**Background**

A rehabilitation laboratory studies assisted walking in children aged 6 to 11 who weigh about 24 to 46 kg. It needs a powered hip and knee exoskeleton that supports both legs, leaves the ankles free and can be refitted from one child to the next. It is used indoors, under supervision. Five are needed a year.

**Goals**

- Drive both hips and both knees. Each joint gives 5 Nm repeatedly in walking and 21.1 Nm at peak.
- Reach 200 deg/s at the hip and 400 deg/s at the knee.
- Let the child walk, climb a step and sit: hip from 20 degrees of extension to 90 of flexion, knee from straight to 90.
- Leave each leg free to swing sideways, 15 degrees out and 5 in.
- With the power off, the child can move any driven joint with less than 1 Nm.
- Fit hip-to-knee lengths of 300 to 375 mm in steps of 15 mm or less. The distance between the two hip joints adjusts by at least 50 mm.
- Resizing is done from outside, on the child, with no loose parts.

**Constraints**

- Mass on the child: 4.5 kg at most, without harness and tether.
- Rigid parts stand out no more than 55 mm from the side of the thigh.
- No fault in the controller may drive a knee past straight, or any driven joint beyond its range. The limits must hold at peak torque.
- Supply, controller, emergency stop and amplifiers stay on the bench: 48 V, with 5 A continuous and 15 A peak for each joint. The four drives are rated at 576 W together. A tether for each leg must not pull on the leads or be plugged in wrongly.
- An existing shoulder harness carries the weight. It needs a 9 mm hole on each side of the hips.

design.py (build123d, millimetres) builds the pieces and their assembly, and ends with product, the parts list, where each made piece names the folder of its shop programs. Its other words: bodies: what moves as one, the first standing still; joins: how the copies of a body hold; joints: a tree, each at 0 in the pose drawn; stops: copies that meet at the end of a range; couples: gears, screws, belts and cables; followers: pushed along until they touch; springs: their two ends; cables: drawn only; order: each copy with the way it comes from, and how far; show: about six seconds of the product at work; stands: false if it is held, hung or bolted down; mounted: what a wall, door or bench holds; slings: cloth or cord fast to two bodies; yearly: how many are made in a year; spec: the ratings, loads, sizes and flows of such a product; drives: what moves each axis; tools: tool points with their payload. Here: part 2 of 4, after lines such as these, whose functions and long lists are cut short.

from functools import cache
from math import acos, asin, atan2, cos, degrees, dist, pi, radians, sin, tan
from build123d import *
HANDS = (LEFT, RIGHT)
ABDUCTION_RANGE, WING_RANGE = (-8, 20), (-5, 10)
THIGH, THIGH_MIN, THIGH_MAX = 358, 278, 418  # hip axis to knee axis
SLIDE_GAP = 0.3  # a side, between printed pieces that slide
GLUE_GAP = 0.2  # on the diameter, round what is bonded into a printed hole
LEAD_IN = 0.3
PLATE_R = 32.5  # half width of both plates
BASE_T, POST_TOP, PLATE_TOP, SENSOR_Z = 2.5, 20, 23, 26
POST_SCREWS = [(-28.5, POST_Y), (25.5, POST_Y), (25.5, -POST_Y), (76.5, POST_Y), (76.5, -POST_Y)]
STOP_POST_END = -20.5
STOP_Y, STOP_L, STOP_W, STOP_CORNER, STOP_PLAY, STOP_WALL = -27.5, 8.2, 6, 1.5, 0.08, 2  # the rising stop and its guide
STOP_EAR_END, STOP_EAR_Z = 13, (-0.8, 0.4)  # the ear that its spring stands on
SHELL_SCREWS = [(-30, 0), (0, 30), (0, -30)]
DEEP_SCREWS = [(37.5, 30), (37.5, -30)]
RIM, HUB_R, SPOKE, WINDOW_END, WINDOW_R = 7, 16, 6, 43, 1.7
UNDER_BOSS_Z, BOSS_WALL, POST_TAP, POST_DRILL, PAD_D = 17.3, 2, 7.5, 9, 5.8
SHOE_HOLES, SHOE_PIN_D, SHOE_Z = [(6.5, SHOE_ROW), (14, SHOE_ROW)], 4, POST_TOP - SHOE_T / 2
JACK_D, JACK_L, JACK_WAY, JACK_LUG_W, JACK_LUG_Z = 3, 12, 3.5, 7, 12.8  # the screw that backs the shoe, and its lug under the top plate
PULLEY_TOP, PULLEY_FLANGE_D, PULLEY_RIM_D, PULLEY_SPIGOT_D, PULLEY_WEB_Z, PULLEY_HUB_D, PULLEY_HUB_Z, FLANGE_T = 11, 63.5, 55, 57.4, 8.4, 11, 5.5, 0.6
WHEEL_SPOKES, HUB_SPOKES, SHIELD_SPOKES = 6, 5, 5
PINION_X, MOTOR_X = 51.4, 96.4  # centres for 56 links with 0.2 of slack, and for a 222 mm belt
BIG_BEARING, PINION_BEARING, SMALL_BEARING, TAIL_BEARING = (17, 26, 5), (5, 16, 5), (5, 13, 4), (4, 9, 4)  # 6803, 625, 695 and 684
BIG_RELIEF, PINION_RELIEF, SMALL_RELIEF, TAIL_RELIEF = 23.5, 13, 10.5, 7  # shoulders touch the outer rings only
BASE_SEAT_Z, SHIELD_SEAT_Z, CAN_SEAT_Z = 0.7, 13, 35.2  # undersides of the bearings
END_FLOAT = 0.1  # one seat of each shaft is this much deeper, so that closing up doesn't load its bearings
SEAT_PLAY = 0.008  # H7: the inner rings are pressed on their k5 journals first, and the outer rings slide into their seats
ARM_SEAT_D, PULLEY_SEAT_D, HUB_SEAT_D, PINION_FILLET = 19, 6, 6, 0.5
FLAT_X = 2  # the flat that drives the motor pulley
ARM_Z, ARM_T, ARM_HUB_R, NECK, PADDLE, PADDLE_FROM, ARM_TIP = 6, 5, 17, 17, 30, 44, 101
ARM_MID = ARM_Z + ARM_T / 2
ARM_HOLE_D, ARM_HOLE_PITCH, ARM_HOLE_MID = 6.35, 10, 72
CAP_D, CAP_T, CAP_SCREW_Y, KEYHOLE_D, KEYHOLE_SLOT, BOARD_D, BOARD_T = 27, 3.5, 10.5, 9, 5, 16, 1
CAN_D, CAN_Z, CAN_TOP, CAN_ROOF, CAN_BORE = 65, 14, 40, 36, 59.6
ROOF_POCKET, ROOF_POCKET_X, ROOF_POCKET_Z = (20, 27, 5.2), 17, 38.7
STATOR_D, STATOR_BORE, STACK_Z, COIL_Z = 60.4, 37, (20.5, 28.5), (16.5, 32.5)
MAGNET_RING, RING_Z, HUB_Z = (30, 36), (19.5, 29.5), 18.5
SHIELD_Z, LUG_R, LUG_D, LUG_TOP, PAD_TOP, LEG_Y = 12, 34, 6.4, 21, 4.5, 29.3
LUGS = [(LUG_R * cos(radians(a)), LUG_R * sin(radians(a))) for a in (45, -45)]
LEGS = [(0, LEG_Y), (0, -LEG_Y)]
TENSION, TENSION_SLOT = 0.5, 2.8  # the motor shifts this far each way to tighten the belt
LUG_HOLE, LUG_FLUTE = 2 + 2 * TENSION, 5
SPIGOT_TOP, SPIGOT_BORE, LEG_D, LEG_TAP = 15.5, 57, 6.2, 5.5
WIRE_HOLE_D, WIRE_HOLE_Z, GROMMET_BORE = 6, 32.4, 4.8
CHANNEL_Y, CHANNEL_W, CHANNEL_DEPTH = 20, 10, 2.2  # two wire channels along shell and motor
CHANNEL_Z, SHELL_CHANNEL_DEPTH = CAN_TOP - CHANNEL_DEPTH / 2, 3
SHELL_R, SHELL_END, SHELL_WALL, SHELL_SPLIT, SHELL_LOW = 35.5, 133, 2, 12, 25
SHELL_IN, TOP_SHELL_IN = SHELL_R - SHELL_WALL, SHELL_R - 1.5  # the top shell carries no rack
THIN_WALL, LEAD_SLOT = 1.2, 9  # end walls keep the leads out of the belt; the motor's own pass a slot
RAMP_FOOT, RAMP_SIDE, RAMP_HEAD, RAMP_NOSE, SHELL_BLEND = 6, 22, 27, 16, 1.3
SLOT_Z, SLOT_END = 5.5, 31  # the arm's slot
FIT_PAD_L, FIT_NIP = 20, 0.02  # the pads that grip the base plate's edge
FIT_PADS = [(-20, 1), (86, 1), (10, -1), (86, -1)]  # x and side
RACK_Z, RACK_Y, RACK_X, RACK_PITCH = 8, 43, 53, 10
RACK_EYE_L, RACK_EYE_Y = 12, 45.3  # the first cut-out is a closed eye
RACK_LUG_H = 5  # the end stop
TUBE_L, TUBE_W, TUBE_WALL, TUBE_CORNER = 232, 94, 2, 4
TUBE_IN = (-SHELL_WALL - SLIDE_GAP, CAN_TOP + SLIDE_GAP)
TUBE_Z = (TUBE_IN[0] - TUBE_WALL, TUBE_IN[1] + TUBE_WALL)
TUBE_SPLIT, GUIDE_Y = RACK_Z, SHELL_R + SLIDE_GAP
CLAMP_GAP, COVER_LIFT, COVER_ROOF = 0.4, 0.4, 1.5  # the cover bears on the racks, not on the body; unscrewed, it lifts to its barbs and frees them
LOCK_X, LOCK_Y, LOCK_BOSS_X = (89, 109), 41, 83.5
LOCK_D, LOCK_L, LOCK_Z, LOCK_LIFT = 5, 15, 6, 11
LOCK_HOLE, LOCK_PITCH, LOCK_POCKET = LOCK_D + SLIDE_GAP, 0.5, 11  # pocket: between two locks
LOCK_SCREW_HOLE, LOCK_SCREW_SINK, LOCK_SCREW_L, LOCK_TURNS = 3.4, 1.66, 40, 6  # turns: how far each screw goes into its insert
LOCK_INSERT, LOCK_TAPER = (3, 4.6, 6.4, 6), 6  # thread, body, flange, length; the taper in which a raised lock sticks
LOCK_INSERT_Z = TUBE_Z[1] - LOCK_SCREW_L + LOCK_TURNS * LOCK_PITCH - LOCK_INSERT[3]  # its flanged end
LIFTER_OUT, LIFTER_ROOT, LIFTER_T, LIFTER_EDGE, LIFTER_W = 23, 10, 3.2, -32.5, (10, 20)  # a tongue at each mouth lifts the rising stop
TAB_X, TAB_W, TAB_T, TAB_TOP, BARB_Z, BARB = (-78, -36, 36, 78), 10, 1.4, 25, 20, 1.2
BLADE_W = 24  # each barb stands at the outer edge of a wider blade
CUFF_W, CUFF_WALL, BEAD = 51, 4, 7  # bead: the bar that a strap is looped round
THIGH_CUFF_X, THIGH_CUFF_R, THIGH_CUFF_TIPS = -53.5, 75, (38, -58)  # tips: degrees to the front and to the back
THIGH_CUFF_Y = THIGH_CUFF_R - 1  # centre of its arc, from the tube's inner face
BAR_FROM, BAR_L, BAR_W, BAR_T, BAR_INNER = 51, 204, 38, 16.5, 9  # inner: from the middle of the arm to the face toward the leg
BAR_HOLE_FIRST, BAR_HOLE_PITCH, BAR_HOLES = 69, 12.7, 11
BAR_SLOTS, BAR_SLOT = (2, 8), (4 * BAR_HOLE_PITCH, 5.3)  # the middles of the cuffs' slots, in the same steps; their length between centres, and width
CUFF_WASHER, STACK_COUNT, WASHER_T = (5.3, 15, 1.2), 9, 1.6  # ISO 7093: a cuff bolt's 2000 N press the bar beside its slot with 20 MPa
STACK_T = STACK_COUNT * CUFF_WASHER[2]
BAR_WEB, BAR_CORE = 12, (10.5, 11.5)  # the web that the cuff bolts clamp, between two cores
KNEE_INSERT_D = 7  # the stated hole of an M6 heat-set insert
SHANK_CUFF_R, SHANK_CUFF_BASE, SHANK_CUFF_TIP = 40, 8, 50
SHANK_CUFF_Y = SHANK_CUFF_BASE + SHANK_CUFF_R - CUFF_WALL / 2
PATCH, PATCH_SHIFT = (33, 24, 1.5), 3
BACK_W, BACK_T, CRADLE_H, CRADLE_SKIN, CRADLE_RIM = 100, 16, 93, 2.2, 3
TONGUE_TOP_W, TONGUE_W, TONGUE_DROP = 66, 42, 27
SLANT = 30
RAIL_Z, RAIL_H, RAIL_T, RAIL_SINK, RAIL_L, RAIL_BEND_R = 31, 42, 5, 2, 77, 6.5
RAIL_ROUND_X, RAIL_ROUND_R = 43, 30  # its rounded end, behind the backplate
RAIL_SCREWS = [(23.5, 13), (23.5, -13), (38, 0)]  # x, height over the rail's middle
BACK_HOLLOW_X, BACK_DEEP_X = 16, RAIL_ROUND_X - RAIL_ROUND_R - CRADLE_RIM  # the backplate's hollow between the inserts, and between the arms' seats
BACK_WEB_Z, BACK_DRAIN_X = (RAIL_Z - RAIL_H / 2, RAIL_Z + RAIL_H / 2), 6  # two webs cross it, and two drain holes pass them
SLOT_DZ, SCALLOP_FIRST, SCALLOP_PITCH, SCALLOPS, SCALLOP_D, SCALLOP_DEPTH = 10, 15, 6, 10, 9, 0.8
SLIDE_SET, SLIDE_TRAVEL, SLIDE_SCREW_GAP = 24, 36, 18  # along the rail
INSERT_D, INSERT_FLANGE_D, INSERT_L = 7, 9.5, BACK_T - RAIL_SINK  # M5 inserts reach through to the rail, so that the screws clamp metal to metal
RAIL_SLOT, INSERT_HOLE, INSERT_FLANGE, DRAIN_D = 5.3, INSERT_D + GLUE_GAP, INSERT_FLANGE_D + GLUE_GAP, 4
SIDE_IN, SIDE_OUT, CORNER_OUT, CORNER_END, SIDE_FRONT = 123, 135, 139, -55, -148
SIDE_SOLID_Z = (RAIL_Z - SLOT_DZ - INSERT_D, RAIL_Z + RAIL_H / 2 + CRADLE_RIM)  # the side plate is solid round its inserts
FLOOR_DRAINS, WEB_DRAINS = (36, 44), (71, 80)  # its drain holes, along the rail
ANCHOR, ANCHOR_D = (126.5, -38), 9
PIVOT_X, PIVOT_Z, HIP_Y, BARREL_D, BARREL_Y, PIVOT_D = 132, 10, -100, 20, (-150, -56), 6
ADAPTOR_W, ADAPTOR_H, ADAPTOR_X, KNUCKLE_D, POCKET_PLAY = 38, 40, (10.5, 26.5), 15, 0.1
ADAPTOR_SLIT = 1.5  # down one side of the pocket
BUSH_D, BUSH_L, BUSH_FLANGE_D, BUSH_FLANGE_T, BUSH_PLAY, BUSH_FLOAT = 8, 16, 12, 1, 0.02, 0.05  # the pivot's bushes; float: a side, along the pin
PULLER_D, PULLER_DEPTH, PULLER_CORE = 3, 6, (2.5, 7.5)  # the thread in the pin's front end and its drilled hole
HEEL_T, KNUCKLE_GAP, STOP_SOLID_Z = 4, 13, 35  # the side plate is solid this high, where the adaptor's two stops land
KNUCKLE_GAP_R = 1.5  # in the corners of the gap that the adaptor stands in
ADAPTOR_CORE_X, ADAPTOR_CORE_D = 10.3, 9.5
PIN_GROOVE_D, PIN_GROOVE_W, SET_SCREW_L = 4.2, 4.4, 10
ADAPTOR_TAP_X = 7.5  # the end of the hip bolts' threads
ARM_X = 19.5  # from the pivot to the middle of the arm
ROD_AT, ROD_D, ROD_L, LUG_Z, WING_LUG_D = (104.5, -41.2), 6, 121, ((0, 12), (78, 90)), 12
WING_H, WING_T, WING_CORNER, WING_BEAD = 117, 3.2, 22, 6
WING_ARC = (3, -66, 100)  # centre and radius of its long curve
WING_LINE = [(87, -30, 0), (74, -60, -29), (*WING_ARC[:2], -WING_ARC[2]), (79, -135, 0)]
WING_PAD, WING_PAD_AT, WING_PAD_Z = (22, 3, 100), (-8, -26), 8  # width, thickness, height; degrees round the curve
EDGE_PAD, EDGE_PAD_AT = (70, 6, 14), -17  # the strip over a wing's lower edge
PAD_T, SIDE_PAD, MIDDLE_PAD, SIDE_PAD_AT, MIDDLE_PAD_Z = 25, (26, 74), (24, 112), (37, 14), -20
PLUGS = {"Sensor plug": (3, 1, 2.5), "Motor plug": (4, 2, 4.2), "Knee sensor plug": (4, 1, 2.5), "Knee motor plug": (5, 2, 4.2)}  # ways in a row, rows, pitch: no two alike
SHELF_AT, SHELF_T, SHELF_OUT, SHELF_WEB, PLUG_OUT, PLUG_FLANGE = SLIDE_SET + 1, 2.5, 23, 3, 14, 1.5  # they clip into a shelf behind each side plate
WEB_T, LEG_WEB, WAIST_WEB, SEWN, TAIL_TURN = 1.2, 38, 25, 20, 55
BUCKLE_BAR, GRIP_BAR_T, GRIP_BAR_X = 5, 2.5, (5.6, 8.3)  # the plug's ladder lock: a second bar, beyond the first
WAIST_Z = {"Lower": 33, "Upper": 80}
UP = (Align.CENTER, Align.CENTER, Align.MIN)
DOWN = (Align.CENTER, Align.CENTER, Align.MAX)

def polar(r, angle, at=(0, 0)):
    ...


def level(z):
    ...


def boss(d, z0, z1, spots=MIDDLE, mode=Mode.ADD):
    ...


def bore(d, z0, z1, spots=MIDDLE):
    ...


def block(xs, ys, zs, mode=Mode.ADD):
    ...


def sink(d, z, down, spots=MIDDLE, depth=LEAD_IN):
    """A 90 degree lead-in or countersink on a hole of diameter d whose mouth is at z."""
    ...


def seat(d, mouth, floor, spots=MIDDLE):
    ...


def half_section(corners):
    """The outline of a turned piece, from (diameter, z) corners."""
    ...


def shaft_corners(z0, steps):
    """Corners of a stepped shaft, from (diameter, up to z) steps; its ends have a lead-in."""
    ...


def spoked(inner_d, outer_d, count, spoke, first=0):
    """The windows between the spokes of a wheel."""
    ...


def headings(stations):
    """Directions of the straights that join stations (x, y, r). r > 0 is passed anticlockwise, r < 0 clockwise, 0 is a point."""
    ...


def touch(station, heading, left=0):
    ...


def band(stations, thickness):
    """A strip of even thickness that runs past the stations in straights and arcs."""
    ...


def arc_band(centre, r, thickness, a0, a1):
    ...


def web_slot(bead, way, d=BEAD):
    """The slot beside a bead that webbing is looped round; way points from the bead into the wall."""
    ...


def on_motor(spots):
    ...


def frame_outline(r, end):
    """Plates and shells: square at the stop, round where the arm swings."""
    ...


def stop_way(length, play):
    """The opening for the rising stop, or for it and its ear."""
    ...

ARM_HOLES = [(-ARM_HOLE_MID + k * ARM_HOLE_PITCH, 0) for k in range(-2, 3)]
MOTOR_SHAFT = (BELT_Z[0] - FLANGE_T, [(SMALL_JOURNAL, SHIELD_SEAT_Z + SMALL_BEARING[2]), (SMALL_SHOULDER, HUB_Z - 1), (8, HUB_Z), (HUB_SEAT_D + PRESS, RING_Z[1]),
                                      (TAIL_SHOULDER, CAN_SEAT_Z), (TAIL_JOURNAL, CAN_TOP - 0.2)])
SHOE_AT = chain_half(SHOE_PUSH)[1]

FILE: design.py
# ================================================================ motor, about its own axis
@cache
def lugged_plan():
    with BuildSketch() as plan:
        Circle(CAN_D / 2)
        with Locations(*LUGS):
            Circle(LUG_D / 2)
        fillet([v for v in plan.vertices() if min(dist((v.X, v.Y), lug) for lug in LUGS) < LUG_D and abs(dist((v.X, v.Y), (0, 0)) - CAN_D / 2) < 0.01], 3.2)
    return plan.sketch


CAN_SEAT_TOP, TAIL_SEAT_D = CAN_SEAT_Z + TAIL_BEARING[2] + END_FLOAT, TAIL_BEARING[1] + SEAT_PLAY
CAN_ROOM = [(STATOR_D + 0.04 + 2 * LEAD_IN, CAN_Z), (STATOR_D + 0.04, CAN_Z + LEAD_IN), (STATOR_D + 0.04, STACK_Z[1]), (CAN_BORE, STACK_Z[1]), (CAN_BORE, CAN_ROOF),
            (TAIL_SEAT_D + 2 * LEAD_IN, CAN_ROOF), (TAIL_SEAT_D, CAN_ROOF + LEAD_IN), (TAIL_SEAT_D, CAN_SEAT_TOP), (TAIL_RELIEF, CAN_SEAT_TOP), (TAIL_RELIEF, CAN_TOP)]


@cache
def roof_pockets():
    with BuildSketch() as pockets:
        with Locations((ROOF_POCKET_X, 0), (-ROOF_POCKET_X, 0)):
            RectangleRounded(*ROOF_POCKET)
    return pockets.sketch


@cache
def make_motor_housing():
    with BuildPart() as can:
        boss(CAN_D, CAN_Z, CAN_TOP)
        extrude(level(CAN_Z) * lugged_plan(), LUG_TOP - CAN_Z)
        revolve(half_section([(0, CAN_Z), *CAN_ROOM, (0, CAN_TOP)]), mode=Mode.SUBTRACT)
        extrude(level(CAN_ROOF) * roof_pockets(), ROOF_POCKET_Z - CAN_ROOF, mode=Mode.SUBTRACT)
        bore(LUG_HOLE, CAN_Z, LUG_TOP, LUGS)
        bore(LUG_FLUTE, LUG_TOP, CAN_TOP, LUGS)
        with Locations((0, CHANNEL_Y, CAN_TOP), (0, -CHANNEL_Y, CAN_TOP)):
            Box(CAN_D, CHANNEL_W, CHANNEL_DEPTH, align=DOWN, mode=Mode.SUBTRACT)
        with Locations(Location((CAN_D / 2, 0, WIRE_HOLE_Z), (0, 90, 0))):
            Cylinder(WIRE_HOLE_D / 2, 12, mode=Mode.SUBTRACT)
    return can.part


@cache
def make_grommet():
    """A bead of sealant grips the motor's wires in it"""
    with BuildPart() as grommet:
        boss(WIRE_HOLE_D, (CAN_BORE - CAN_D) / 2, 0)
        boss(WIRE_HOLE_D + 1.5, 0, 1)
        bore(GROMMET_BORE, CAN_BORE - CAN_D, 1)
    return grommet.part


@cache
def shield_windows():
    return spoked(19, 52, SHIELD_SPOKES, 4.5)


@cache
def make_motor_shield():
    """The lid that closes the housing and stands on the base plate"""
    with BuildPart() as shield:
        extrude(level(SHIELD_Z) * lugged_plan(), CAN_Z - SHIELD_Z)
        boss(STATOR_D, CAN_Z, SPIGOT_TOP)
        bore(SPIGOT_BORE, CAN_Z, SPIGOT_TOP)
        extrude(shield_windows(), CAN_Z, dir=(0, 0, 1), mode=Mode.SUBTRACT)
        boss(SMALL_BEARING[1] + 2 * BOSS_WALL, CAN_Z, SHIELD_SEAT_Z + SMALL_BEARING[2])
        seat(SMALL_BEARING[1] + SEAT_PLAY, SHIELD_SEAT_Z + SMALL_BEARING[2], SHIELD_SEAT_Z)
        bore(SMALL_RELIEF, SHIELD_Z, SHIELD_SEAT_Z)
        boss(LEG_D, BASE_T, SHIELD_Z, LEGS)
        boss(LUG_D, PAD_TOP, SHIELD_Z, LUGS)
        bore(LUG_HOLE, PAD_TOP, CAN_Z, LUGS)
        bore(2.5, BASE_T, BASE_T + LEG_TAP, LEGS)  # M2.5
        bore(2.05, BASE_T, BASE_T + LEG_TAP + 1.5, LEGS)
    return shield.part


@cache
def make_stator():
    with BuildPart() as stator:
        boss(STATOR_D, *STACK_Z)
        with BuildSketch(level(COIL_Z[0])):
            with PolarLocations(23.3, 12):
                RectangleRounded(7, 9.5, 2)
        extrude(amount=COIL_Z[1] - COIL_Z[0])
        boss(50, COIL_Z[1], COIL_Z[1] + 1.2)  # ring with the Hall sensors
        bore(STATOR_BORE, 0, CAN_TOP)
    return stator.part


@cache
def make_magnet_ring():
    with BuildPart() as ring:
        boss(MAGNET_RING[1], *RING_Z)
        bore(MAGNET_RING[0], *RING_Z)
    return ring.part


HUB_OUTSIDE = [(MAGNET_RING[0] + 2, HUB_Z), (MAGNET_RING[0] + 2, RING_Z[0]), (MAGNET_RING[0] - 0.05, RING_Z[0]), (MAGNET_RING[0] - 0.05, RING_Z[1] - LEAD_IN), (MAGNET_RING[0] - 0.05 - 2 * LEAD_IN, RING_Z[1])]


@cache
def hub_windows():
    return spoked(11, 26, HUB_SPOKES, 2)


@cache
def make_rotor_hub():
    with BuildPart() as hub:
        revolve(half_section([(0, HUB_Z), *HUB_OUTSIDE, (0, RING_Z[1])]))
        seat(HUB_SEAT_D, HUB_Z, RING_Z[1])
        extrude(hub_windows(), CAN_TOP, dir=(0, 0, 1), mode=Mode.SUBTRACT)
    return hub.part


@cache
def make_motor_shaft():
    """The hub's seat is knurled."""
    with BuildPart() as shaft:
        revolve(half_section(shaft_corners(*MOTOR_SHAFT)))
        block((FLAT_X, 3), (-3, 3), (0, PULLEY_TOP), Mode.SUBTRACT)
    return shaft.part


# ================================================================ shells
def ramp_body():
    """The raised half of the top shell: a ramp that narrows toward the sensor cap."""
    rows = [(SHELL_LOW, RAMP_FOOT, RAMP_NOSE, RAMP_SIDE), (CAN_TOP, RAMP_HEAD, SHELL_R - 3, RAMP_HEAD + 2.3)]
    with BuildPart() as ramp:
        for z, nose_x, nose_y, side_x in rows:
            with BuildSketch(level(z)):
                Polygon((nose_x, -nose_y), (side_x, -SHELL_R), (SHELL_END, -SHELL_R), (SHELL_END, SHELL_R), (side_x, SHELL_R), (nose_x, nose_y), align=None)
        loft(ruled=True)
        with BuildSketch(Plane.YZ):
            RectangleRounded(2 * SHELL_R, 2 * CAN_TOP, SHELL_BLEND)
        extrude(amount=SHELL_END, mode=Mode.INTERSECT)
    return ramp.part


@cache
def make_top_shell():
    room_x, room_end, tray_z = RAMP_HEAD + 4, SHELL_END - THIN_WALL, CAN_TOP - SHELL_CHANNEL_DEPTH - THIN_WALL
    tray_y = CHANNEL_Y + CHANNEL_W / 2
    with BuildPart() as shell:
        extrude(level(SHELL_SPLIT) * frame_outline(SHELL_R, SHELL_END), SHELL_LOW - SHELL_SPLIT)
        fillet(shell.edges().group_by(Axis.Z)[-1], SHELL_BLEND)
        block((RAMP_SIDE, SHELL_END), (-SHELL_R, SHELL_R), (PLATE_TOP, SHELL_LOW))
        add(ramp_body())
        with Locations((0, 0, SHELL_LOW)):  # the scoop round the cap
            Cone(CAP_D / 2 + 0.8, RAMP_HEAD + 0.5, CAN_TOP - SHELL_LOW, align=UP, mode=Mode.SUBTRACT)
        extrude(frame_outline(TOP_SHELL_IN, room_end), PLATE_TOP, mode=Mode.SUBTRACT)
        block((room_x, room_end), (-TOP_SHELL_IN, TOP_SHELL_IN), (PLATE_TOP, CAN_TOP - SHELL_WALL), Mode.SUBTRACT)
        with BuildSketch(Plane.XZ):  # the ramp is hollow
            Polygon((CAP_D / 2 + 3, PLATE_TOP), (room_x, PLATE_TOP), (room_x, tray_z), (RAMP_HEAD - 1, tray_z), (CAP_D / 2 + 3, SHELL_LOW), align=None)
        extrude(amount=tray_y, both=True, mode=Mode.SUBTRACT)
        # The field between the channels is sunk, so that the cover passes over wires and splices at every setting.
        block((room_x, SHELL_END), (-tray_y - THIN_WALL, tray_y + THIN_WALL), (tray_z, CAN_TOP))
        block((0, SHELL_END), (-CHANNEL_Y, CHANNEL_Y), (CAN_TOP - CHANNEL_DEPTH, CAN_TOP), Mode.SUBTRACT)
        with Locations((SHELL_END / 2, CHANNEL_Y, CAN_TOP), (SHELL_END / 2, -CHANNEL_Y, CAN_TOP)):
            Box(SHELL_END, CHANNEL_W, SHELL_CHANNEL_DEPTH, align=DOWN, mode=Mode.SUBTRACT)
        block((MOTOR_X, SHELL_END), (-LEAD_SLOT / 2, LEAD_SLOT / 2), (SHELL_SPLIT, CAN_TOP - CHANNEL_DEPTH - THIN_WALL), Mode.SUBTRACT)
        boss(8.6, PLATE_TOP, CAN_TOP, DEEP_SCREWS)
        bore(4.1, SHELL_LOW, CAN_TOP, DEEP_SCREWS)
        bore(2.3, PLATE_TOP, SHELL_LOW, SHELL_SCREWS + DEEP_SCREWS)
        sink(2.3, SHELL_LOW, True, SHELL_SCREWS, 1.1)
        bore(4.6, PLATE_TOP, PLATE_TOP + 0.8, POST_SCREWS[:3])
        bore(CAP_D + 2 * SLIDE_GAP, PLATE_TOP, SHELL_LOW)
        bore(CAN_D + 2 * TENSION + SLIDE_GAP, SHELL_SPLIT, CAN_TOP, [(MOTOR_X, 0)])
        with BuildSketch(Plane.XZ.offset(-SHELL_R)):  # the key reaches the chain's jack screw here
            with Locations((SHOE_AT[0], SHELL_SPLIT)):
                SlotCenterToCenter(2 * (SHOE_Z - SHELL_SPLIT), JACK_WAY, rotation=90)
        extrude(amount=SHELL_WALL, mode=Mode.SUBTRACT)
    return shell.part


RACK_NOTCHES = [THIGH_MAX / 2 - LOCK_X[0] - k * RACK_PITCH for k in range(7)]
RACK_LUG_X = THIGH_MAX / 2 - LOCK_BOSS_X  # the lugs meet the cover's bosses at the longest setting


def fit_pads():
    """Six pads, dressed until the base plate is a tight push fit between them. They take the torque (280 N on 50 mm2 in a stall) and the leg's weight; the screws only keep the shell on"""
    edge = PLATE_R - FIT_NIP
    corners = [(edge, 0), (SHELL_IN, 0), (SHELL_IN, BASE_T + SHELL_IN - edge), (edge, BASE_T)]
    sides = [Plane((x, 0, 0), x_dir=(0, side, 0), z_dir=(side, 0, 0)) for x, side in FIT_PADS]
    for plane in (*sides, Plane((0, PLATE_R / 2, 0), x_dir=(-1, 0, 0), z_dir=(0, 1, 0))):
        with BuildSketch(plane) as section:
            Polygon(*corners, align=None)
        extrude(section.sketch, FIT_PAD_L / 2, both=True)
    with BuildSketch() as end:
        with Locations((SHELL_END, 0)):
            Rectangle(RIM, FIT_PAD_L, align=(Align.MAX, Align.CENTER))
        with Locations((MOTOR_X, 0)):
            Circle(edge, mode=Mode.SUBTRACT)
    extrude(end.sketch, BASE_T)
    sink(2 * edge, BASE_T, True, [(MOTOR_X, 0)])


@cache
def make_bottom_shell():
    with BuildPart() as shell:
        extrude(level(-SHELL_WALL) * frame_outline(SHELL_R, SHELL_END), SHELL_SPLIT + SHELL_WALL)
        fillet([e for e in shell.edges().group_by(Axis.Z)[0] if e.center().X < SHELL_END - 1], SHELL_BLEND)
        block((RACK_X + RACK_EYE_L / 2, SHELL_END), (-RACK_Y, RACK_Y), (RACK_Z, SHELL_SPLIT))
        with BuildSketch(level(RACK_Z)):
            with Locations((RACK_X, 0)):
                RectangleRounded(RACK_EYE_L, 2 * RACK_EYE_Y, 2, align=(Align.MIN, Align.CENTER))
        extrude(amount=SHELL_SPLIT - RACK_Z)
        for side in (1, -1):
            block((RACK_LUG_X, SHELL_END), (side * GUIDE_Y, side * RACK_Y), (SHELL_SPLIT, SHELL_SPLIT + RACK_LUG_H))
        extrude(frame_outline(SHELL_IN, SHELL_END - THIN_WALL), SHELL_SPLIT, mode=Mode.SUBTRACT)
        extrude(frame_outline(PLATE_R - RIM, SHELL_END - RIM), THIN_WALL - SHELL_WALL, mode=Mode.SUBTRACT)  # the base plate rests on a rim
        block((-SHELL_R, SLOT_END), (-SHELL_R, 0), (SLOT_Z, SHELL_SPLIT), Mode.SUBTRACT)
        block((-SHELL_R, STOP_POST_END - 6), (0, SHELL_R), (SLOT_Z, SHELL_SPLIT), Mode.SUBTRACT)
        seat(LOCK_HOLE, SHELL_SPLIT, RACK_Z, [(x, side * LOCK_Y) for x in RACK_NOTCHES for side in (1, -1)])
        bore(2.3, -SHELL_WALL, 0, SHELL_SCREWS + DEEP_SCREWS)
        sink(2.3, -SHELL_WALL, False, SHELL_SCREWS + DEEP_SCREWS, 1.1)
        fit_pads()
        extrude(stop_way(STOP_L, SLIDE_GAP), -SHELL_WALL, mode=Mode.SUBTRACT)
        extrude(stop_way(STOP_EAR_END, SLIDE_GAP), STOP_EAR_Z[0], mode=Mode.SUBTRACT)
        bore(6.2, -SHELL_WALL, 0, on_motor(LEGS))  # the key reaches the belt tension screws here
    return shell.part


# ================================================================ thigh tube
LOCK_SPOTS = [(x, side * LOCK_Y) for x in LOCK_X for side in (1, -1)]
ALL_LOCKS = LOCK_SPOTS + [(-x, -y) for x, y in LOCK_SPOTS]
WALL_Y = TUBE_W / 2 - TUBE_WALL
TAB_Y = (WALL_Y - 0.15 - TAB_T, WALL_Y - 0.15)
EYE_REACH = THIGH_MIN / 2 - RACK_X - RACK_EYE_L - 0.5  # the racks' eyes come this near to mid thigh
THIGH_CUFF_TIP = [polar(THIGH_CUFF_R, a - 90, (0, THIGH_CUFF_Y)) for a in THIGH_CUFF_TIPS]
THIGH_CUFF_PLANE = Plane((THIGH_CUFF_X, 0, TUBE_Z[0]), x_dir=(0, 1, 0), z_dir=(-1, 0, 0))  # x to the front, y toward the leg


def tube_outline():
    with BuildSketch() as outline:
        RectangleRounded(TUBE_L, TUBE_W, TUBE_CORNER)
    return outline.sketch


def eye_ways():
    for end in (1, -1):
        block((end * EYE_REACH, end * TUBE_L), (-RACK_EYE_Y - SLIDE_GAP, RACK_EYE_Y + SLIDE_GAP), (RACK_Z, SHELL_SPLIT), Mode.SUBTRACT)
        block((end * EYE_REACH, end * LOCK_BOSS_X), (-RACK_EYE_Y - SLIDE_GAP, RACK_EYE_Y + SLIDE_GAP), (RACK_Z, SHELL_SPLIT + 2 * SLIDE_GAP), Mode.SUBTRACT)


@cache
def make_thigh_cuff():
    with BuildPart() as cuff:
        with BuildSketch() as section:
            add(arc_band((0, THIGH_CUFF_Y), THIGH_CUFF_R, CUFF_WALL, *(a - 90 for a in THIGH_CUFF_TIPS)))
            with Locations(*THIGH_CUFF_TIP):
                Circle(BEAD / 2)
            fillet(section.vertices(), 2)
        extrude(amount=CUFF_W / 2, both=True)
        fillet(cuff.edges().filter_by(Axis.Z, reverse=True), 1.5)
        for side in (1, -1):  # gussets under the wings
            extrude(band([(side * 38, -1, 0), (*polar(THIGH_CUFF_R, side * 29 - 90, (0, THIGH_CUFF_Y)), 0)], 3), CUFF_W / 2 - 2, both=True)
        block((-TUBE_W, TUBE_W), (-TUBE_W, 0), (-CUFF_W, CUFF_W), Mode.SUBTRACT)
        for tip, a in zip(THIGH_CUFF_TIP, THIGH_CUFF_TIPS):
            extrude(web_slot(tip, a + 180 * (a > 0)), LEG_WEB / 2 + 1, both=True, mode=Mode.SUBTRACT)
        back = THIGH_CUFF_TIPS[1] - 90
        extrude(arc_band((0, THIGH_CUFF_Y), THIGH_CUFF_R, 2 * CUFF_WALL, back + 8, back + 10.5), LEG_WEB / 2 + 1, both=True, mode=Mode.SUBTRACT)
    return cuff.part


@cache
def make_lifter():
    """The tongue at the knee end. It clears the rising stop at the 318 setting, and lies under it at 298 and 278"""
    tip, mouth, root = (-TUBE_L / 2 + along for along in (-LIFTER_OUT, 0, LIFTER_ROOT))
    narrow, wide = (LIFTER_EDGE + width for width in LIFTER_W)
    with BuildPart() as tongue:
        with BuildSketch(level(TUBE_IN[0])) as plan:
            Polygon((tip, LIFTER_EDGE), (root, LIFTER_EDGE), (root, wide), (mouth, wide), (tip, narrow), align=None)
            fillet(plan.vertices(), 1.5)
        extrude(amount=-LIFTER_T)
        fillet(tongue.edges().group_by(Axis.Z)[0], 1)
    return tongue.part


@cache
def make_tube_body():
    with BuildPart() as body:
        extrude(level(TUBE_Z[0]) * tube_outline(), TUBE_SPLIT - TUBE_Z[0])
        fillet(body.edges().group_by(Axis.Z)[0], 1.5)
        block((-TUBE_L, TUBE_L), (-GUIDE_Y, GUIDE_Y), (TUBE_IN[0], TUBE_SPLIT), Mode.SUBTRACT)
        for side in (1, -1):
            block((-LOCK_BOSS_X, LOCK_BOSS_X), (side * (GUIDE_Y + 1.5), side * WALL_Y), (TUBE_IN[0], TUBE_SPLIT), Mode.SUBTRACT)
            for x in TAB_X:  # snap tabs
                blade = [(abs(x) + TAB_W / 2 - inward) * (1 if x > 0 else -1) for inward in (0, BLADE_W)]
                block(blade, (side * TAB_Y[0], side * WALL_Y), (TUBE_IN[0], TUBE_SPLIT - 2))
                block(blade, (side * TAB_Y[0], side * TAB_Y[1]), (0, TAB_TOP - 1))
                with BuildSketch(Plane.YZ.offset(x)):
                    corners = [(TAB_Y[0], BARB_Z), (WALL_Y + BARB, BARB_Z), (WALL_Y + BARB, BARB_Z + 1), (TAB_Y[1] - 0.4, TAB_TOP), (TAB_Y[0], TAB_TOP)]
                    Polygon(*[(side * y, z) for y, z in corners[::side]], align=None)
                extrude(amount=TAB_W / 2, both=True)
        with Locations(*[(end * sum(LOCK_X) / 2, side * LOCK_Y, TUBE_IN[0]) for end in (1, -1) for side in (1, -1)]):
            Box(LOCK_POCKET, 2 * (LOCK_Y - GUIDE_Y - 1.5), TUBE_SPLIT - TUBE_IN[0], align=UP, mode=Mode.SUBTRACT)
        block((THIGH_CUFF_X + CUFF_W / 2 + RIM, TUBE_L / 2 - RIM), (RIM - GUIDE_Y, GUIDE_Y - RIM), (TUBE_Z[0] + COVER_ROOF, 0), Mode.SUBTRACT)
        eye_ways()
        stop = THIGH_MIN / 2 - SHELL_END  # the shells meet this rib at the shortest setting
        block((-stop, stop), (-12, 12), (TUBE_Z[0], 0))
        seat(LOCK_HOLE, TUBE_SPLIT, LOCK_INSERT_Z + LOCK_INSERT[3], ALL_LOCKS)
        bore(LOCK_INSERT[1], TUBE_Z[0], TUBE_SPLIT, ALL_LOCKS)  # the inserts go in from the leg's side, so that the screws draw them home
        bore(LOCK_INSERT[2] + GLUE_GAP, TUBE_Z[0], LOCK_INSERT_Z + 1, ALL_LOCKS)
        for turn in (0, 180):
            add(Rot(0, 0, turn) * make_lifter())
        add(THIGH_CUFF_PLANE * make_thigh_cuff())
    return body.part

@cache
def make_tube_cover():
    with BuildPart() as cover:
        extrude(level(TUBE_SPLIT + CLAMP_GAP) * tube_outline(), TUBE_Z[1] - TUBE_SPLIT - CLAMP_GAP)
        fillet(cover.edges().group_by(Axis.Z)[-1], 2)
        block((-TUBE_L, TUBE_L), (-GUIDE_Y, GUIDE_Y), (TUBE_SPLIT, TUBE_IN[1]), Mode.SUBTRACT)
        eye_ways()
        block((-LOCK_BOSS_X, LOCK_BOSS_X), (-WALL_Y, WALL_Y), (TUBE_SPLIT, TUBE_Z[1] - COVER_ROOF), Mode.SUBTRACT)
        with Locations(*[(end * sum(LOCK_X) / 2, 0, SHELL_SPLIT + 2) for end in (1, -1)]):
            Box(LOCK_POCKET, 2 * WALL_Y, TUBE_IN[1] - SHELL_SPLIT - 2, align=UP, mode=Mode.SUBTRACT)
        taper_z = LOCK_Z + LOCK_L + LOCK_LIFT - LOCK_TAPER / 2
        bore(LOCK_HOLE, TUBE_SPLIT, taper_z, ALL_LOCKS)
        with Locations(*[(x, y, taper_z) for x, y in ALL_LOCKS]):  # each channel ends in a taper, in which the raised lock sticks
            Cone(LOCK_HOLE / 2, LOCK_D - LOCK_HOLE / 2, LOCK_TAPER, align=UP, mode=Mode.SUBTRACT)
        bore(LOCK_SCREW_HOLE, TUBE_SPLIT, TUBE_Z[1], ALL_LOCKS)
        sink(LOCK_SCREW_HOLE, TUBE_Z[1], True, ALL_LOCKS, LOCK_SCREW_SINK)
        with Locations(*[(x, 0, BARB_Z - COVER_LIFT) for x in TAB_X]):
            Box(TAB_W + 2 * SLIDE_GAP, TUBE_W, 4.5, align=UP, mode=Mode.SUBTRACT)
    return cover.part


# ================================================================ shank
BAR_Z = (ARM_MID - BAR_INNER, ARM_MID - BAR_INNER + BAR_T)
BAR_HOLE_X = [-BAR_FROM - BAR_HOLE_FIRST - k * BAR_HOLE_PITCH for k in range(BAR_HOLES)]
KNEE_BOLTS, HIP_BOLTS = [ARM_HOLES[1], ARM_HOLES[3]], [ARM_HOLES[0], ARM_HOLES[2]]
SHANK_CUFF_TIP_AT = [polar(SHANK_CUFF_R, side * SHANK_CUFF_TIP - 90, (0, SHANK_CUFF_Y)) for side in (1, -1)]


@cache
def make_shank_bar():
    with BuildPart() as bar:
        with BuildSketch(Plane.YZ.offset(-BAR_FROM)) as section:
            with Locations((0, sum(BAR_Z) / 2)):
                Rectangle(BAR_W, BAR_T)
            fillet(section.vertices().group_by(Axis.Y)[-1], 9)
            fillet(section.vertices().group_by(Axis.Y)[0], 1.5)
        extrude(amount=-BAR_L)
        with Locations((-BAR_FROM, 0, ARM_MID)):  # pocket for the knee arm
            Box(ARM_TIP - BAR_FROM + 1, PADDLE + 0.4, ARM_T + 0.4, align=(Align.MAX, Align.CENTER, Align.CENTER), mode=Mode.SUBTRACT)
        with BuildSketch(Plane.YZ.offset(-ARM_TIP - 6)):  # two cores, open at the ankle
            with Locations(*[(side * (BAR_WEB + BAR_CORE[0]) / 2, ARM_MID - 1.3) for side in (1, -1)]):
                RectangleRounded(*BAR_CORE, 4.5)
        extrude(amount=-BAR_L, mode=Mode.SUBTRACT)
        with BuildSketch(level(BAR_Z[0])):  # each cuff's eased bolts slide along a slot
            with Locations(*[(BAR_HOLE_X[k], 0) for k in BAR_SLOTS]):
                SlotCenterToCenter(*BAR_SLOT)
        extrude(amount=BAR_T, mode=Mode.SUBTRACT)
        bore(ARM_HOLE_D, *BAR_Z, ARM_HOLES[1:4])
        bore(KNEE_INSERT_D, BAR_Z[0], ARM_MID, KNEE_BOLTS)
    return bar.part


@cache
def make_shank_cuff():
    """Its frame: origin in the middle of its back, y toward the leg, z along the bar."""
    with BuildPart() as cuff:
        with BuildSketch() as section:
            Rectangle(BAR_W - 8, SHANK_CUFF_BASE + 4, align=(Align.CENTER, Align.MIN))
            with Locations((0, SHANK_CUFF_Y)):
                Circle(SHANK_CUFF_R, mode=Mode.SUBTRACT)
            add(arc_band((0, SHANK_CUFF_Y), SHANK_CUFF_R, CUFF_WALL, -90 - SHANK_CUFF_TIP, -90 + SHANK_CUFF_TIP))
            fillet([v for v in section.vertices() if abs(abs(v.X) - BAR_W / 2 + 4) < 0.01 and v.Y > 1], 5)
            with Locations(*SHANK_CUFF_TIP_AT):
                Circle(BEAD / 2)
        extrude(amount=CUFF_W / 2, both=True)
        with BuildSketch(Plane.XZ):
            RectangleRounded(2 * SHANK_CUFF_TIP_AT[0][0] + BEAD + 0.2, CUFF_W + 0.2, 4.5)
        extrude(amount=-SHANK_CUFF_Y, mode=Mode.INTERSECT)
        for tip, way in zip(SHANK_CUFF_TIP_AT, (180 + SHANK_CUFF_TIP, -SHANK_CUFF_TIP)):
            extrude(web_slot(tip, way), LEG_WEB / 2 + 1, both=True, mode=Mode.SUBTRACT)
        for side in (1, -1):  # pockets in its back, beside the washers
            block((side * 7.5, side * 13), (0, SHANK_CUFF_BASE - 2.5), (3 - CUFF_W / 2, CUFF_W / 2 - 3), Mode.SUBTRACT)
        with Locations(*[Location((0, 0, way * BAR_HOLE_PITCH), (-90, 0, 0)) for way in (1, -1)]):
            Cylinder(INSERT_HOLE / 2, SHANK_CUFF_BASE, align=UP, mode=Mode.SUBTRACT)
            with Locations((0, 0, SHANK_CUFF_BASE - 1)):  # for the inserts' flanges
                Cylinder(INSERT_FLANGE / 2, 2, align=UP, mode=Mode.SUBTRACT)
    return cuff.part


def curved_pad(r, width, thickness, height):
    """A flat pad stuck into a hollow of radius r; its middle lies on +x."""
    half = degrees(width / 2 / (r - thickness / 2))
    with BuildPart() as pad:
        extrude(arc_band((0, 0), r - thickness / 2, thickness, -half, half), height, dir=(0, 0, 1))
    return pad.part


@cache
def make_patch():
    return curved_pad(SHANK_CUFF_R - CUFF_WALL / 2, PATCH[1], PATCH[2], PATCH[0])


@cache
def make_washer_stack():
    with BuildPart() as stack:
        hole, across, thick = CUFF_WASHER
        boss(across, 0, STACK_T)
        for k in range(1, STACK_COUNT):
            add(make_ring(across - 1, across, k * thick - 0.2, k * thick + 0.2), mode=Mode.SUBTRACT)
        bore(hole, 0, STACK_T)
    return stack.part


# ================================================================ hip cradle
BEND = (BACK_W / 2, BACK_T)  # where the backs of backplate and side plate meet


def slant(along, behind):
    """A point of the left side, from the bend: along the rail, and behind the side plate's back."""
    return polar(behind, 90 - SLANT, polar(along, -SLANT, BEND))


def slant_at_x(x, behind):
    return slant((x - slant(0, behind)[0]) / cos(radians(SLANT)), behind)


RAIL_PLANE = Plane((*BEND, RAIL_Z), x_dir=(*polar(1, -SLANT), 0), z_dir=(*polar(1, 90 - SLANT), 0))  # on the side plate's back
BACK_PLANE = Plane((0, BACK_T, RAIL_Z), x_dir=(1, 0, 0), z_dir=(0, 1, 0))
SLIDE_SCREWS = [(SCALLOP_FIRST + SLIDE_SET + k * SLIDE_SCREW_GAP, dz) for k in (0, 1) for dz in (SLOT_DZ, -SLOT_DZ)]
SIDE_END_X = slant(SLIDE_SET, 0)[0]


def rail_seat(play):
    with BuildSketch() as shape:
        with Locations((RAIL_ROUND_X, 0)):
            Circle(RAIL_ROUND_R + play)
            Rectangle(BACK_W, RAIL_H + 2 * play, align=(Align.MIN, Align.CENTER))
            Rectangle(2 * BACK_W, RAIL_H + 2 * play, mode=Mode.INTERSECT)
    return shape.sketch


def insert_holes(plane, spots):
    """Holes for flanged inserts that go in from the front, so that the screws draw them home."""
    with Locations(*[plane * Pos(x, y, 0) for x, y in spots]):
        Cylinder(INSERT_HOLE / 2, BACK_T, align=DOWN, mode=Mode.SUBTRACT)
    with Locations(*[plane * Pos(x, y, -BACK_T) for x, y in spots]):
        Cylinder(INSERT_FLANGE / 2, 1, align=UP, mode=Mode.SUBTRACT)


@cache
def make_backplate():
    with BuildPart() as plate:
        with BuildSketch(Plane.XZ) as face:
            half = [(TONGUE_W / 2, -TONGUE_DROP), (TONGUE_TOP_W / 2, 0), (BACK_W / 2, 0), (BACK_W / 2, CRADLE_H)]
            Polygon(*half, *[(-x, z) for x, z in half[::-1]], align=None)
            fillet([v for v in face.vertices() if abs(v.X) < BACK_W / 2 - 1], 5)
        extrude(amount=-BACK_T)
        fillet(plate.edges().filter_by(Axis.X).group_by(Axis.Z)[-1], 3)
        inside = (CRADLE_SKIN, BACK_T - CRADLE_SKIN)  # printed hollow
        block((-BACK_W / 2 + CRADLE_SKIN, BACK_W / 2 - CRADLE_SKIN), inside, (RAIL_Z + RAIL_H / 2 + CRADLE_RIM, CRADLE_H - CRADLE_RIM), Mode.SUBTRACT)
        block((-BACK_DEEP_X, BACK_DEEP_X), inside, (0, CRADLE_H - CRADLE_RIM), Mode.SUBTRACT)
        for x, heights in ((BACK_HOLLOW_X, (0, CRADLE_H - CRADLE_RIM)), (BACK_W / 2 - 5, (CRADLE_SKIN, RAIL_Z - RAIL_H / 2))):  # between and under the inserts
            block((-x, x), (CRADLE_SKIN, BACK_T - RAIL_SINK - CRADLE_SKIN), heights, Mode.SUBTRACT)
        for z in BACK_WEB_Z:  # with both skins the webs make a box, which takes the hips' torque from arm to arm
            block((-BACK_HOLLOW_X, BACK_HOLLOW_X), inside, (z, z + CRADLE_RIM))
        with BuildSketch(Plane.XZ.offset(-CRADLE_SKIN)):
            half = [(TONGUE_W / 2 - CRADLE_RIM, CRADLE_SKIN - TONGUE_DROP), (TONGUE_TOP_W / 2 - CRADLE_RIM, 0), (TONGUE_TOP_W / 2 - CRADLE_RIM, 7)]
            Polygon(*half, *[(-x, z) for x, z in half[::-1]], align=None)
        extrude(amount=2 * CRADLE_SKIN - BACK_T, mode=Mode.SUBTRACT)
        bore(DRAIN_D, -TONGUE_DROP, BACK_WEB_Z[1] + CRADLE_RIM, [(side * BACK_DRAIN_X, BACK_T / 2) for side in HANDS])
        for turn in (0, 180):
            extrude(BACK_PLANE * Rot(0, 0, turn) * rail_seat(0.2), RAIL_SINK, dir=(0, -1, 0), mode=Mode.SUBTRACT)
        for side in HANDS:  # room for the inside of the arms' bends
            block((side * (BACK_W / 2 - 3), side * BACK_W), (BACK_T - RAIL_SINK - 1, BACK_T), (RAIL_Z - RAIL_H / 2 - 0.2, RAIL_Z + RAIL_H / 2 + 0.2), Mode.SUBTRACT)
        insert_holes(BACK_PLANE, [(side * x, dz) for x, dz in RAIL_SCREWS for side in HANDS])
    return plate.part


RAIL_FACES = (-RAIL_SINK, RAIL_T - RAIL_SINK)
SCALLOP_X = [SCALLOP_FIRST + k * SCALLOP_PITCH for k in range(SCALLOPS)]


@cache
def rail_plan():
    knee = [(BEND[0] + d * tan(radians(SLANT / 2)), BEND[1] + d) for d in RAIL_FACES]
    with BuildSketch() as plan:
        start = RAIL_ROUND_X - RAIL_ROUND_R
        Polygon((start, knee[0][1]), knee[0], slant(RAIL_L, RAIL_FACES[0]), slant(RAIL_L, RAIL_FACES[1]), knee[1], (start, knee[1][1]), align=None)
        fillet(plan.vertices().sort_by_distance((*knee[0], 0))[0], RAIL_BEND_R)
    return plan.sketch


@cache
def make_slide_arm():
    """Both sides take the same arm, turned over. The screw heads drop into the scallops."""
    with BuildPart() as rail:
        extrude(rail_plan(), RAIL_H / 2, both=True)
        extrude(Plane.XZ * rail_seat(0), 2 * RAIL_L, both=True, mode=Mode.INTERSECT)
        with Locations(*[Location((x, BACK_T, dz), (90, 0, 0)) for x, dz in RAIL_SCREWS]):
            Cylinder(RAIL_SLOT / 2, 2 * RAIL_T, mode=Mode.SUBTRACT)
        face = Plane(RAIL_PLANE.origin - (0, 0, RAIL_Z), RAIL_PLANE.x_dir, RAIL_PLANE.z_dir).offset(RAIL_FACES[1])
        with BuildSketch(face):
            with Locations(*[((SCALLOP_X[0] + SCALLOP_X[-1]) / 2, dz) for dz in (SLOT_DZ, -SLOT_DZ)]):
                SlotCenterToCenter(SCALLOP_X[-1] - SCALLOP_X[0], RAIL_SLOT)
        extrude(amount=-RAIL_T, mode=Mode.SUBTRACT)
        with BuildSketch(face):
            with Locations(*[(x, dz) for x in SCALLOP_X for dz in (SLOT_DZ, -SLOT_DZ)]):
                Circle(SCALLOP_D / 2)
        extrude(amount=-SCALLOP_DEPTH, mode=Mode.SUBTRACT)
    return rail.part


def side_profile(inset):
    """The side plate from the side: level at the back, sweeping down to the front barrel."""
    with BuildSketch(Plane.YZ) as profile:
        with BuildLine():
            top, front, crest = CRADLE_H - inset, SIDE_FRONT + inset, CORNER_END - 8
            Polyline((front, PIVOT_Z), (front, inset), (2 * BACK_T, inset), (2 * BACK_T, top), (crest, top))
            Bezier((crest, top), (crest - 45, top), (front, top - 24), (front, PIVOT_Z))
        make_face()
    return profile.sketch


PIVOT_AXIS = Plane((PIVOT_X, HIP_Y, PIVOT_Z), x_dir=(1, 0, 0), z_dir=(0, 1, 0))
PIN_D, PIN_L = PIVOT_D - BUSH_PLAY, ADAPTOR_W + 2 * BUSH_L
BUSH_PLACES = [Rot(turn, 0, 0) * Pos(0, 0, ADAPTOR_W / 2 + BUSH_FLOAT) for turn in (0, 180)]
PIVOT_L = HIP_Y + PIN_L / 2 + 0.2 - BARREL_Y[0]  # pushed home, the pin has its groove under the set screw


def plug_size(ways, rows, pitch):
    return ways * pitch + 1, rows * pitch + 2.5


SHELF = Location((*slant(SHELF_AT, 0), 0), (0, 0, -SLANT))  # x along the side plate's back, y away from it
PLUG_STEPS = [plug_size(*size)[0] + SHELF_WEB for size in PLUGS.values()]
PLUG_X = {name: sum(PLUG_STEPS[:k]) + (PLUG_STEPS[k] + SHELF_WEB) / 2 for k, name in enumerate(PLUGS)}
SHELF_L = sum(PLUG_STEPS) + SHELF_WEB


def make_plug_shelf():
    """A keyed window for each plug of a leg, so that the tether pulls on the cradle and not on the leads"""
    with BuildPart() as shelf:
        block((0, SHELF_L), (-1.5, SHELF_OUT), (0, SHELF_T))
        for x in (0, SHELF_L - 2):
            with BuildSketch(Plane.YZ.offset(x)):
                Polygon((-1.5, 0), (SHELF_OUT, 0), (SHELF_OUT, SHELF_T), (-1.5, RAIL_Z - RAIL_H / 2 - 1), align=None)
            extrude(amount=2)
        with BuildSketch():
            for name, size in PLUGS.items():
                wide, thick = plug_size(*size)
                with Locations((PLUG_X[name], PLUG_OUT)):
                    Rectangle(wide + 0.2, thick + 0.2)
                    Rectangle(3.4, thick / 2 + 1.4, align=(Align.CENTER, Align.MIN))
        extrude(amount=SHELF_T, mode=Mode.SUBTRACT)
    return shelf.part


@cache
def make_side_plate():
    with BuildPart() as plate:
        with BuildSketch() as plan:
            corner, hollow = slant_at_x(CORNER_OUT, 0), slant_at_x(SIDE_IN, -BACK_T)
            Polygon(slant_at_x(SIDE_END_X, -BACK_T), hollow, (SIDE_IN, SIDE_FRONT - 2), (SIDE_OUT, SIDE_FRONT - 2), (SIDE_OUT, CORNER_END - 3), (CORNER_OUT, CORNER_END + 4), corner, slant(SLIDE_SET, 0), align=None)
            for spot, r in ((corner, 13), (hollow, 9), ((CORNER_OUT, CORNER_END + 4), 12), ((SIDE_OUT, CORNER_END - 3), 12)):
                fillet(plan.vertices().sort_by_distance((*spot, 0))[0], r)
        extrude(amount=CRADLE_H)
        extrude(side_profile(0), 2 * CORNER_OUT, both=True, mode=Mode.INTERSECT)
        edges = [e for e in plate.edges() if e.center().Z > CRADLE_H / 2 + 1 and e.center().X > SIDE_END_X + 1 and e.bounding_box().size.Y > 0.1]
        fillet(edges, 3.5)
        with Locations(PIVOT_AXIS * Pos(0, 0, BARREL_Y[0] - HIP_Y)):
            Cylinder(BARREL_D / 2, BARREL_Y[1] - BARREL_Y[0], align=UP)
            Cylinder(PIVOT_D / 2 + 0.2, PIVOT_L, align=UP, mode=Mode.SUBTRACT)
        with BuildSketch(Plane.YZ.offset(PIVOT_X)):  # the gap for the adaptor's knuckle
            with Locations((HIP_Y, PIVOT_Z)):
                RectangleRounded(ADAPTOR_W + 2 * SLIDE_GAP, 2 * KNUCKLE_GAP, KNUCKLE_GAP_R)
        extrude(amount=BARREL_D, both=True, mode=Mode.SUBTRACT)
        with Locations(*[PIVOT_AXIS * place for place in BUSH_PLACES]):  # seats for the bushes
            Cylinder((BUSH_D + GLUE_GAP) / 2, BUSH_L + SLIDE_GAP, align=UP, mode=Mode.SUBTRACT)
            Cylinder((BUSH_FLANGE_D + GLUE_GAP) / 2, BUSH_FLANGE_T, align=UP, mode=Mode.SUBTRACT)
        for z0, z1 in LUG_Z:
            with BuildSketch(level(z0)):
                with Locations(ROD_AT):
                    Circle(WING_LUG_D / 2)
                    Rectangle(8.5, WING_LUG_D, rotation=90 - SLANT, align=(Align.MIN, Align.CENTER))
            extrude(amount=z1 - z0)
        bore(ROD_D + GLUE_GAP, 3, CRADLE_H, [ROD_AT])
        bore(ANCHOR_D, 0, CRADLE_H, [ANCHOR])  # for the shoulder harness
        with Locations(RAIL_PLANE):
            Box(3 * RAIL_L, RAIL_H + 0.4, 2 * RAIL_SINK, mode=Mode.SUBTRACT)
        insert_holes(RAIL_PLANE, SLIDE_SCREWS)
        # printed hollow, with drain holes
        with BuildPart(mode=Mode.SUBTRACT):
            extrude(side_profile(CRADLE_RIM), 2 * CORNER_OUT, both=True)
            block((SIDE_IN + CRADLE_SKIN, SIDE_OUT - CRADLE_SKIN), (SIDE_FRONT, CORNER_END + 4), (BARREL_D + 5, CRADLE_H), Mode.INTERSECT)
            block((SIDE_IN, SIDE_OUT), (HIP_Y - ADAPTOR_W / 2 - 5, HIP_Y + ADAPTOR_W / 2 + 5), (0, STOP_SOLID_Z), Mode.SUBTRACT)
        bore(DRAIN_D, BARREL_D, STOP_SOLID_Z, [((SIDE_IN + SIDE_OUT) / 2, HIP_Y + dy) for dy in (12, -12)])
        front, back, start = CRADLE_SKIN - BACK_T, -RAIL_SINK - CRADLE_SKIN, SLIDE_SCREWS[-1][0] + INSERT_D
        low, high = SIDE_SOLID_Z
        for z0, z1, behind in ((CRADLE_RIM, low, back), (high, CRADLE_H - CRADLE_RIM, -CRADLE_SKIN)):  # under and over the inserts
            with BuildSketch(level(z0)):
                Polygon(slant_at_x(SIDE_END_X + CRADLE_SKIN, front), slant(RAIL_L + 5, front), slant(RAIL_L + 5, behind), slant_at_x(SIDE_END_X + CRADLE_SKIN, behind), align=None)
            extrude(amount=z1 - z0, mode=Mode.SUBTRACT)
        with BuildSketch(mode=Mode.PRIVATE) as hollows:  # the corner has one on each side of the harness hole
            inner, outer = SIDE_IN + CRADLE_SKIN, CORNER_OUT - 3
            Polygon(slant(start, front), slant_at_x(inner, front), (inner, CORNER_END + 6), (outer, CORNER_END + 6), slant_at_x(outer, back), slant(start, back), align=None)
            with Locations(ANCHOR):
                Circle(ANCHOR_D / 2 + CRADLE_SKIN, mode=Mode.SUBTRACT)
        # The front one is open below. A floor and two webs close the rear one to a box, which takes the hip's torque to the inserts
        rear, fore = hollows.faces().sort_by(Axis.X)
        extrude(fore, CRADLE_H - CRADLE_RIM, dir=(0, 0, 1), mode=Mode.SUBTRACT)
        for z0, z1 in ((CRADLE_RIM, low), (low + CRADLE_RIM, high - CRADLE_RIM), (high, CRADLE_H - CRADLE_RIM)):
            extrude(level(z0) * rear, z1 - z0, dir=(0, 0, 1), mode=Mode.SUBTRACT)
        for heights, drains in (((0, CRADLE_RIM), FLOOR_DRAINS), (SIDE_SOLID_Z, WEB_DRAINS)):
            bore(DRAIN_D, *heights, [slant(along, (front + back) / 2) for along in drains])
        add(SHELF * make_plug_shelf())
    return plate.part


WING_WAY = headings(WING_LINE)[-1]
WING_TIP = WING_LINE[-1][:2]


@cache
def make_wing():
    with BuildPart() as wing:
        with BuildSketch():
            add(band(WING_LINE, WING_T))
            with Locations(WING_TIP):
                Circle(WING_BEAD / 2)
        extrude(amount=WING_H)
        with BuildSketch(Plane.YZ) as side:
            with Locations((WING_TIP[1] - WING_BEAD / 2 - 0.1, 0)):
                Rectangle(WING_LINE[0][1] - WING_TIP[1] + WING_BEAD + 2, WING_H, align=Align.MIN)
            fillet(side.vertices().group_by(Axis.X)[0].sort_by(Axis.Y)[-1], WING_CORNER)
            fillet(side.vertices().group_by(Axis.Y)[0].sort_by(Axis.X)[0], 5)
            fillet(side.vertices().group_by(Axis.X)[-1].sort_by(Axis.Y)[-1], 6)
        extrude(amount=CORNER_OUT, mode=Mode.INTERSECT)
        for z0, z1 in LUG_Z:
            bore(WING_LUG_D + 2 * SLIDE_GAP, z0 - SLIDE_GAP, z1 + SLIDE_GAP * (z0 > 0), [ROD_AT])
        with BuildSketch(level(LUG_Z[0][1])):  # the knuckle
            with Locations(ROD_AT):
                Circle(WING_LUG_D / 2 - 0.5)
                Rectangle(7.2, 7, rotation=208, align=(Align.MIN, Align.CENTER))
                Circle(ROD_D / 2 + 0.2, mode=Mode.SUBTRACT)
        extrude(amount=LUG_Z[1][0] - LUG_Z[0][1] - SLIDE_GAP)
        for z in WAIST_Z.values():
            extrude(level(z) * web_slot(WING_TIP, WING_WAY + 180, WING_BEAD), WAIST_WEB / 2 + 1, both=True, mode=Mode.SUBTRACT)
            extrude(level(z) * arc_band(WING_ARC[:2], WING_ARC[2], 2 * WING_T, -35.5, -33.7), WAIST_WEB / 2 + 1, both=True, mode=Mode.SUBTRACT)
    return wing.part


@cache
def make_wing_pad():
    return curved_pad(WING_ARC[2] - WING_T / 2, *WING_PAD)


@cache
def make_edge_pad():
    return curved_pad(WING_ARC[2] - WING_T / 2, *EDGE_PAD)


@cache
def make_back_pad(width, height):
    with BuildPart() as pad:
        with BuildSketch():
            RectangleRounded(width, height, 1.5, align=(Align.CENTER, Align.MIN))
        extrude(amount=PAD_T)
    return pad.part


@cache
def make_pin(d, length):
    with BuildPart() as pin:
        revolve(half_section(shaft_corners(0, [(d, length)])))
    return pin.part


@cache
def make_pivot_pin():
    """The set screw's tip stands in its groove, so that it can't walk out. A screw in its front end pulls it."""
    with BuildPart() as pin:
        revolve(half_section(shaft_corners(0, [(PIN_D, (PIN_L - PIN_GROOVE_W) / 2), (PIN_GROOVE_D, (PIN_L + PIN_GROOVE_W) / 2), (PIN_D, PIN_L)])))
        bore(PULLER_D, PIN_L - PULLER_DEPTH, PIN_L)  # M3
        bore(PULLER_CORE[0], PIN_L - PULLER_CORE[1], PIN_L)
    return pin.part


@cache
def make_pivot_bush():
    """Both bushes of a hip are bonded in with the pin through them, so that they lie in line"""
    with BuildPart() as bush:
        boss(BUSH_D, 0, BUSH_L)
        boss(BUSH_FLANGE_D, 0, BUSH_FLANGE_T)
        seat(PIVOT_D + BUSH_PLAY, BUSH_L, 0)
        sink(PIVOT_D + BUSH_PLAY, 0, False)
    return bush.part


def stop_land(plate_x, abduction, y):
    """The point of the adaptor that lies on that face of the side plate at that abduction."""
    return (plate_x - PIVOT_X) / cos(radians(abduction)) + y * tan(radians(abduction)), y


@cache
def adaptor_plan():
    """The knuckle is a saddle under the side plate: its heel lands flat on the inner face, and its land on the outer."""
    r, top = KNUCKLE_D / 2, ADAPTOR_H / 2
    heel, land = ([stop_land(x, angle, y) for y in (r, top)] for x, angle in zip((SIDE_IN, SIDE_OUT), ABDUCTION_RANGE))
    back = [stop_land(SIDE_IN - HEEL_T, ABDUCTION_RANGE[0], y) for y in (top, -r)]
    with BuildSketch() as plan:
        Polygon((ADAPTOR_X[0], -r), (ADAPTOR_X[0], -top), (ADAPTOR_X[1], -top), (ADAPTOR_X[1], top), *land[::-1], *heel, *back, align=None)
        for spot, radius in (((ADAPTOR_X[0], -r), 4.2), (land[0], 4.2), (heel[0], 4.2), (back[1], 5), (back[0], 2), (heel[1], 1), (land[1], 1)):
            fillet(plan.vertices().sort_by_distance((*spot, 0))[0], radius)
    return plan.sketch


HEEL_BACK = -stop_land(SIDE_IN - HEEL_T, ABDUCTION_RANGE[0], 0)[0]


@cache
def make_hip_adaptor():
    """Its frame: z along the pivot, x outward. The hip arm goes through its pocket, which is slit, so that the two bolts draw it shut on the arm."""
    with BuildPart() as adaptor:
        extrude(adaptor_plan(), ADAPTOR_W / 2, both=True)
        with Locations((ARM_X, 0, 0)):
            Box(ARM_T + POCKET_PLAY, ADAPTOR_H, PADDLE + 2 * POCKET_PLAY, mode=Mode.SUBTRACT)
            Box(ADAPTOR_SLIT, ADAPTOR_H, ADAPTOR_W, align=UP, mode=Mode.SUBTRACT)
        seat(PIVOT_D, ADAPTOR_W / 2, -ADAPTOR_W / 2)
        bore(ADAPTOR_CORE_D, -ADAPTOR_W, ADAPTOR_W, [(ADAPTOR_CORE_X, 0)])
        with Locations(*[Location((ARM_X, k * ARM_HOLE_PITCH, 0), (0, 90, 0)) for k in (-1, 0, 1)]):
            Cylinder(ARM_HOLE_D / 2, ARM_X, align=UP, mode=Mode.SUBTRACT)
        with Locations(*[Location((ARM_X, k * ARM_HOLE_PITCH, 0), (0, 90, 0)) for k in (-1, 1)]):
            Cylinder(3, ARM_X - ADAPTOR_TAP_X, align=DOWN, mode=Mode.SUBTRACT)  # M6
            Cylinder(2.5, ARM_X - ADAPTOR_TAP_X + 3, align=DOWN, mode=Mode.SUBTRACT)
        with Locations(Rot(0, -90, 0)):
            Cylinder(2, HEEL_BACK + 1, align=UP, mode=Mode.SUBTRACT)  # M4, for the set screw
    return adaptor.part


# ================================================================ straps and buckles
def with_eye(stations):
    """The first station is a bar: the webbing's end is turned back round it and sewn down."""
    way, side = headings(stations[:2])[0], 1 if stations[0][2] > 0 else -1
    lap, bend = WEB_T + 0.05, 5
    return [(*polar(SEWN, way, touch(stations[0], way, side * lap)), 0), (*polar(SEWN / 2, way, touch(stations[0], way, side * (lap + bend))), -side * bend), *stations]


def backwards(stations):
    return [(x, y, -r) for x, y, r in stations[::-1]]


def bow(start, end, turn):
    """The station that turns a strap so many degrees between two bars."""
    side, half, flat = 1 if turn > 0 else -1, radians(abs(turn) / 2), SEWN + 1
    way = headings([(*start, 0), (*end, 0)])[0]
    r = (dist(start, end) / 2 - flat * cos(half)) / sin(half)
    return *polar(r * cos(half) - flat * sin(half), way + side * 90, polar(dist(start, end) / 2, way, start)), side * (r - (BUCKLE_BAR + WEB_T) / 2)


def round_bar(spot, d, side):
    return *spot, side * (d + WEB_T) / 2


def strap_line(bead, d, buckle, turn):
    """From a bead of diameter d to a buckle's socket, with a sewn eye at each end."""
    side = 1 if turn > 0 else -1
    line = with_eye([round_bar(bead, d, -side), bow(bead, buckle[:2], turn), round_bar(buckle[:2], BUCKLE_BAR, -side)])
    return backwards(with_eye(backwards(line)))
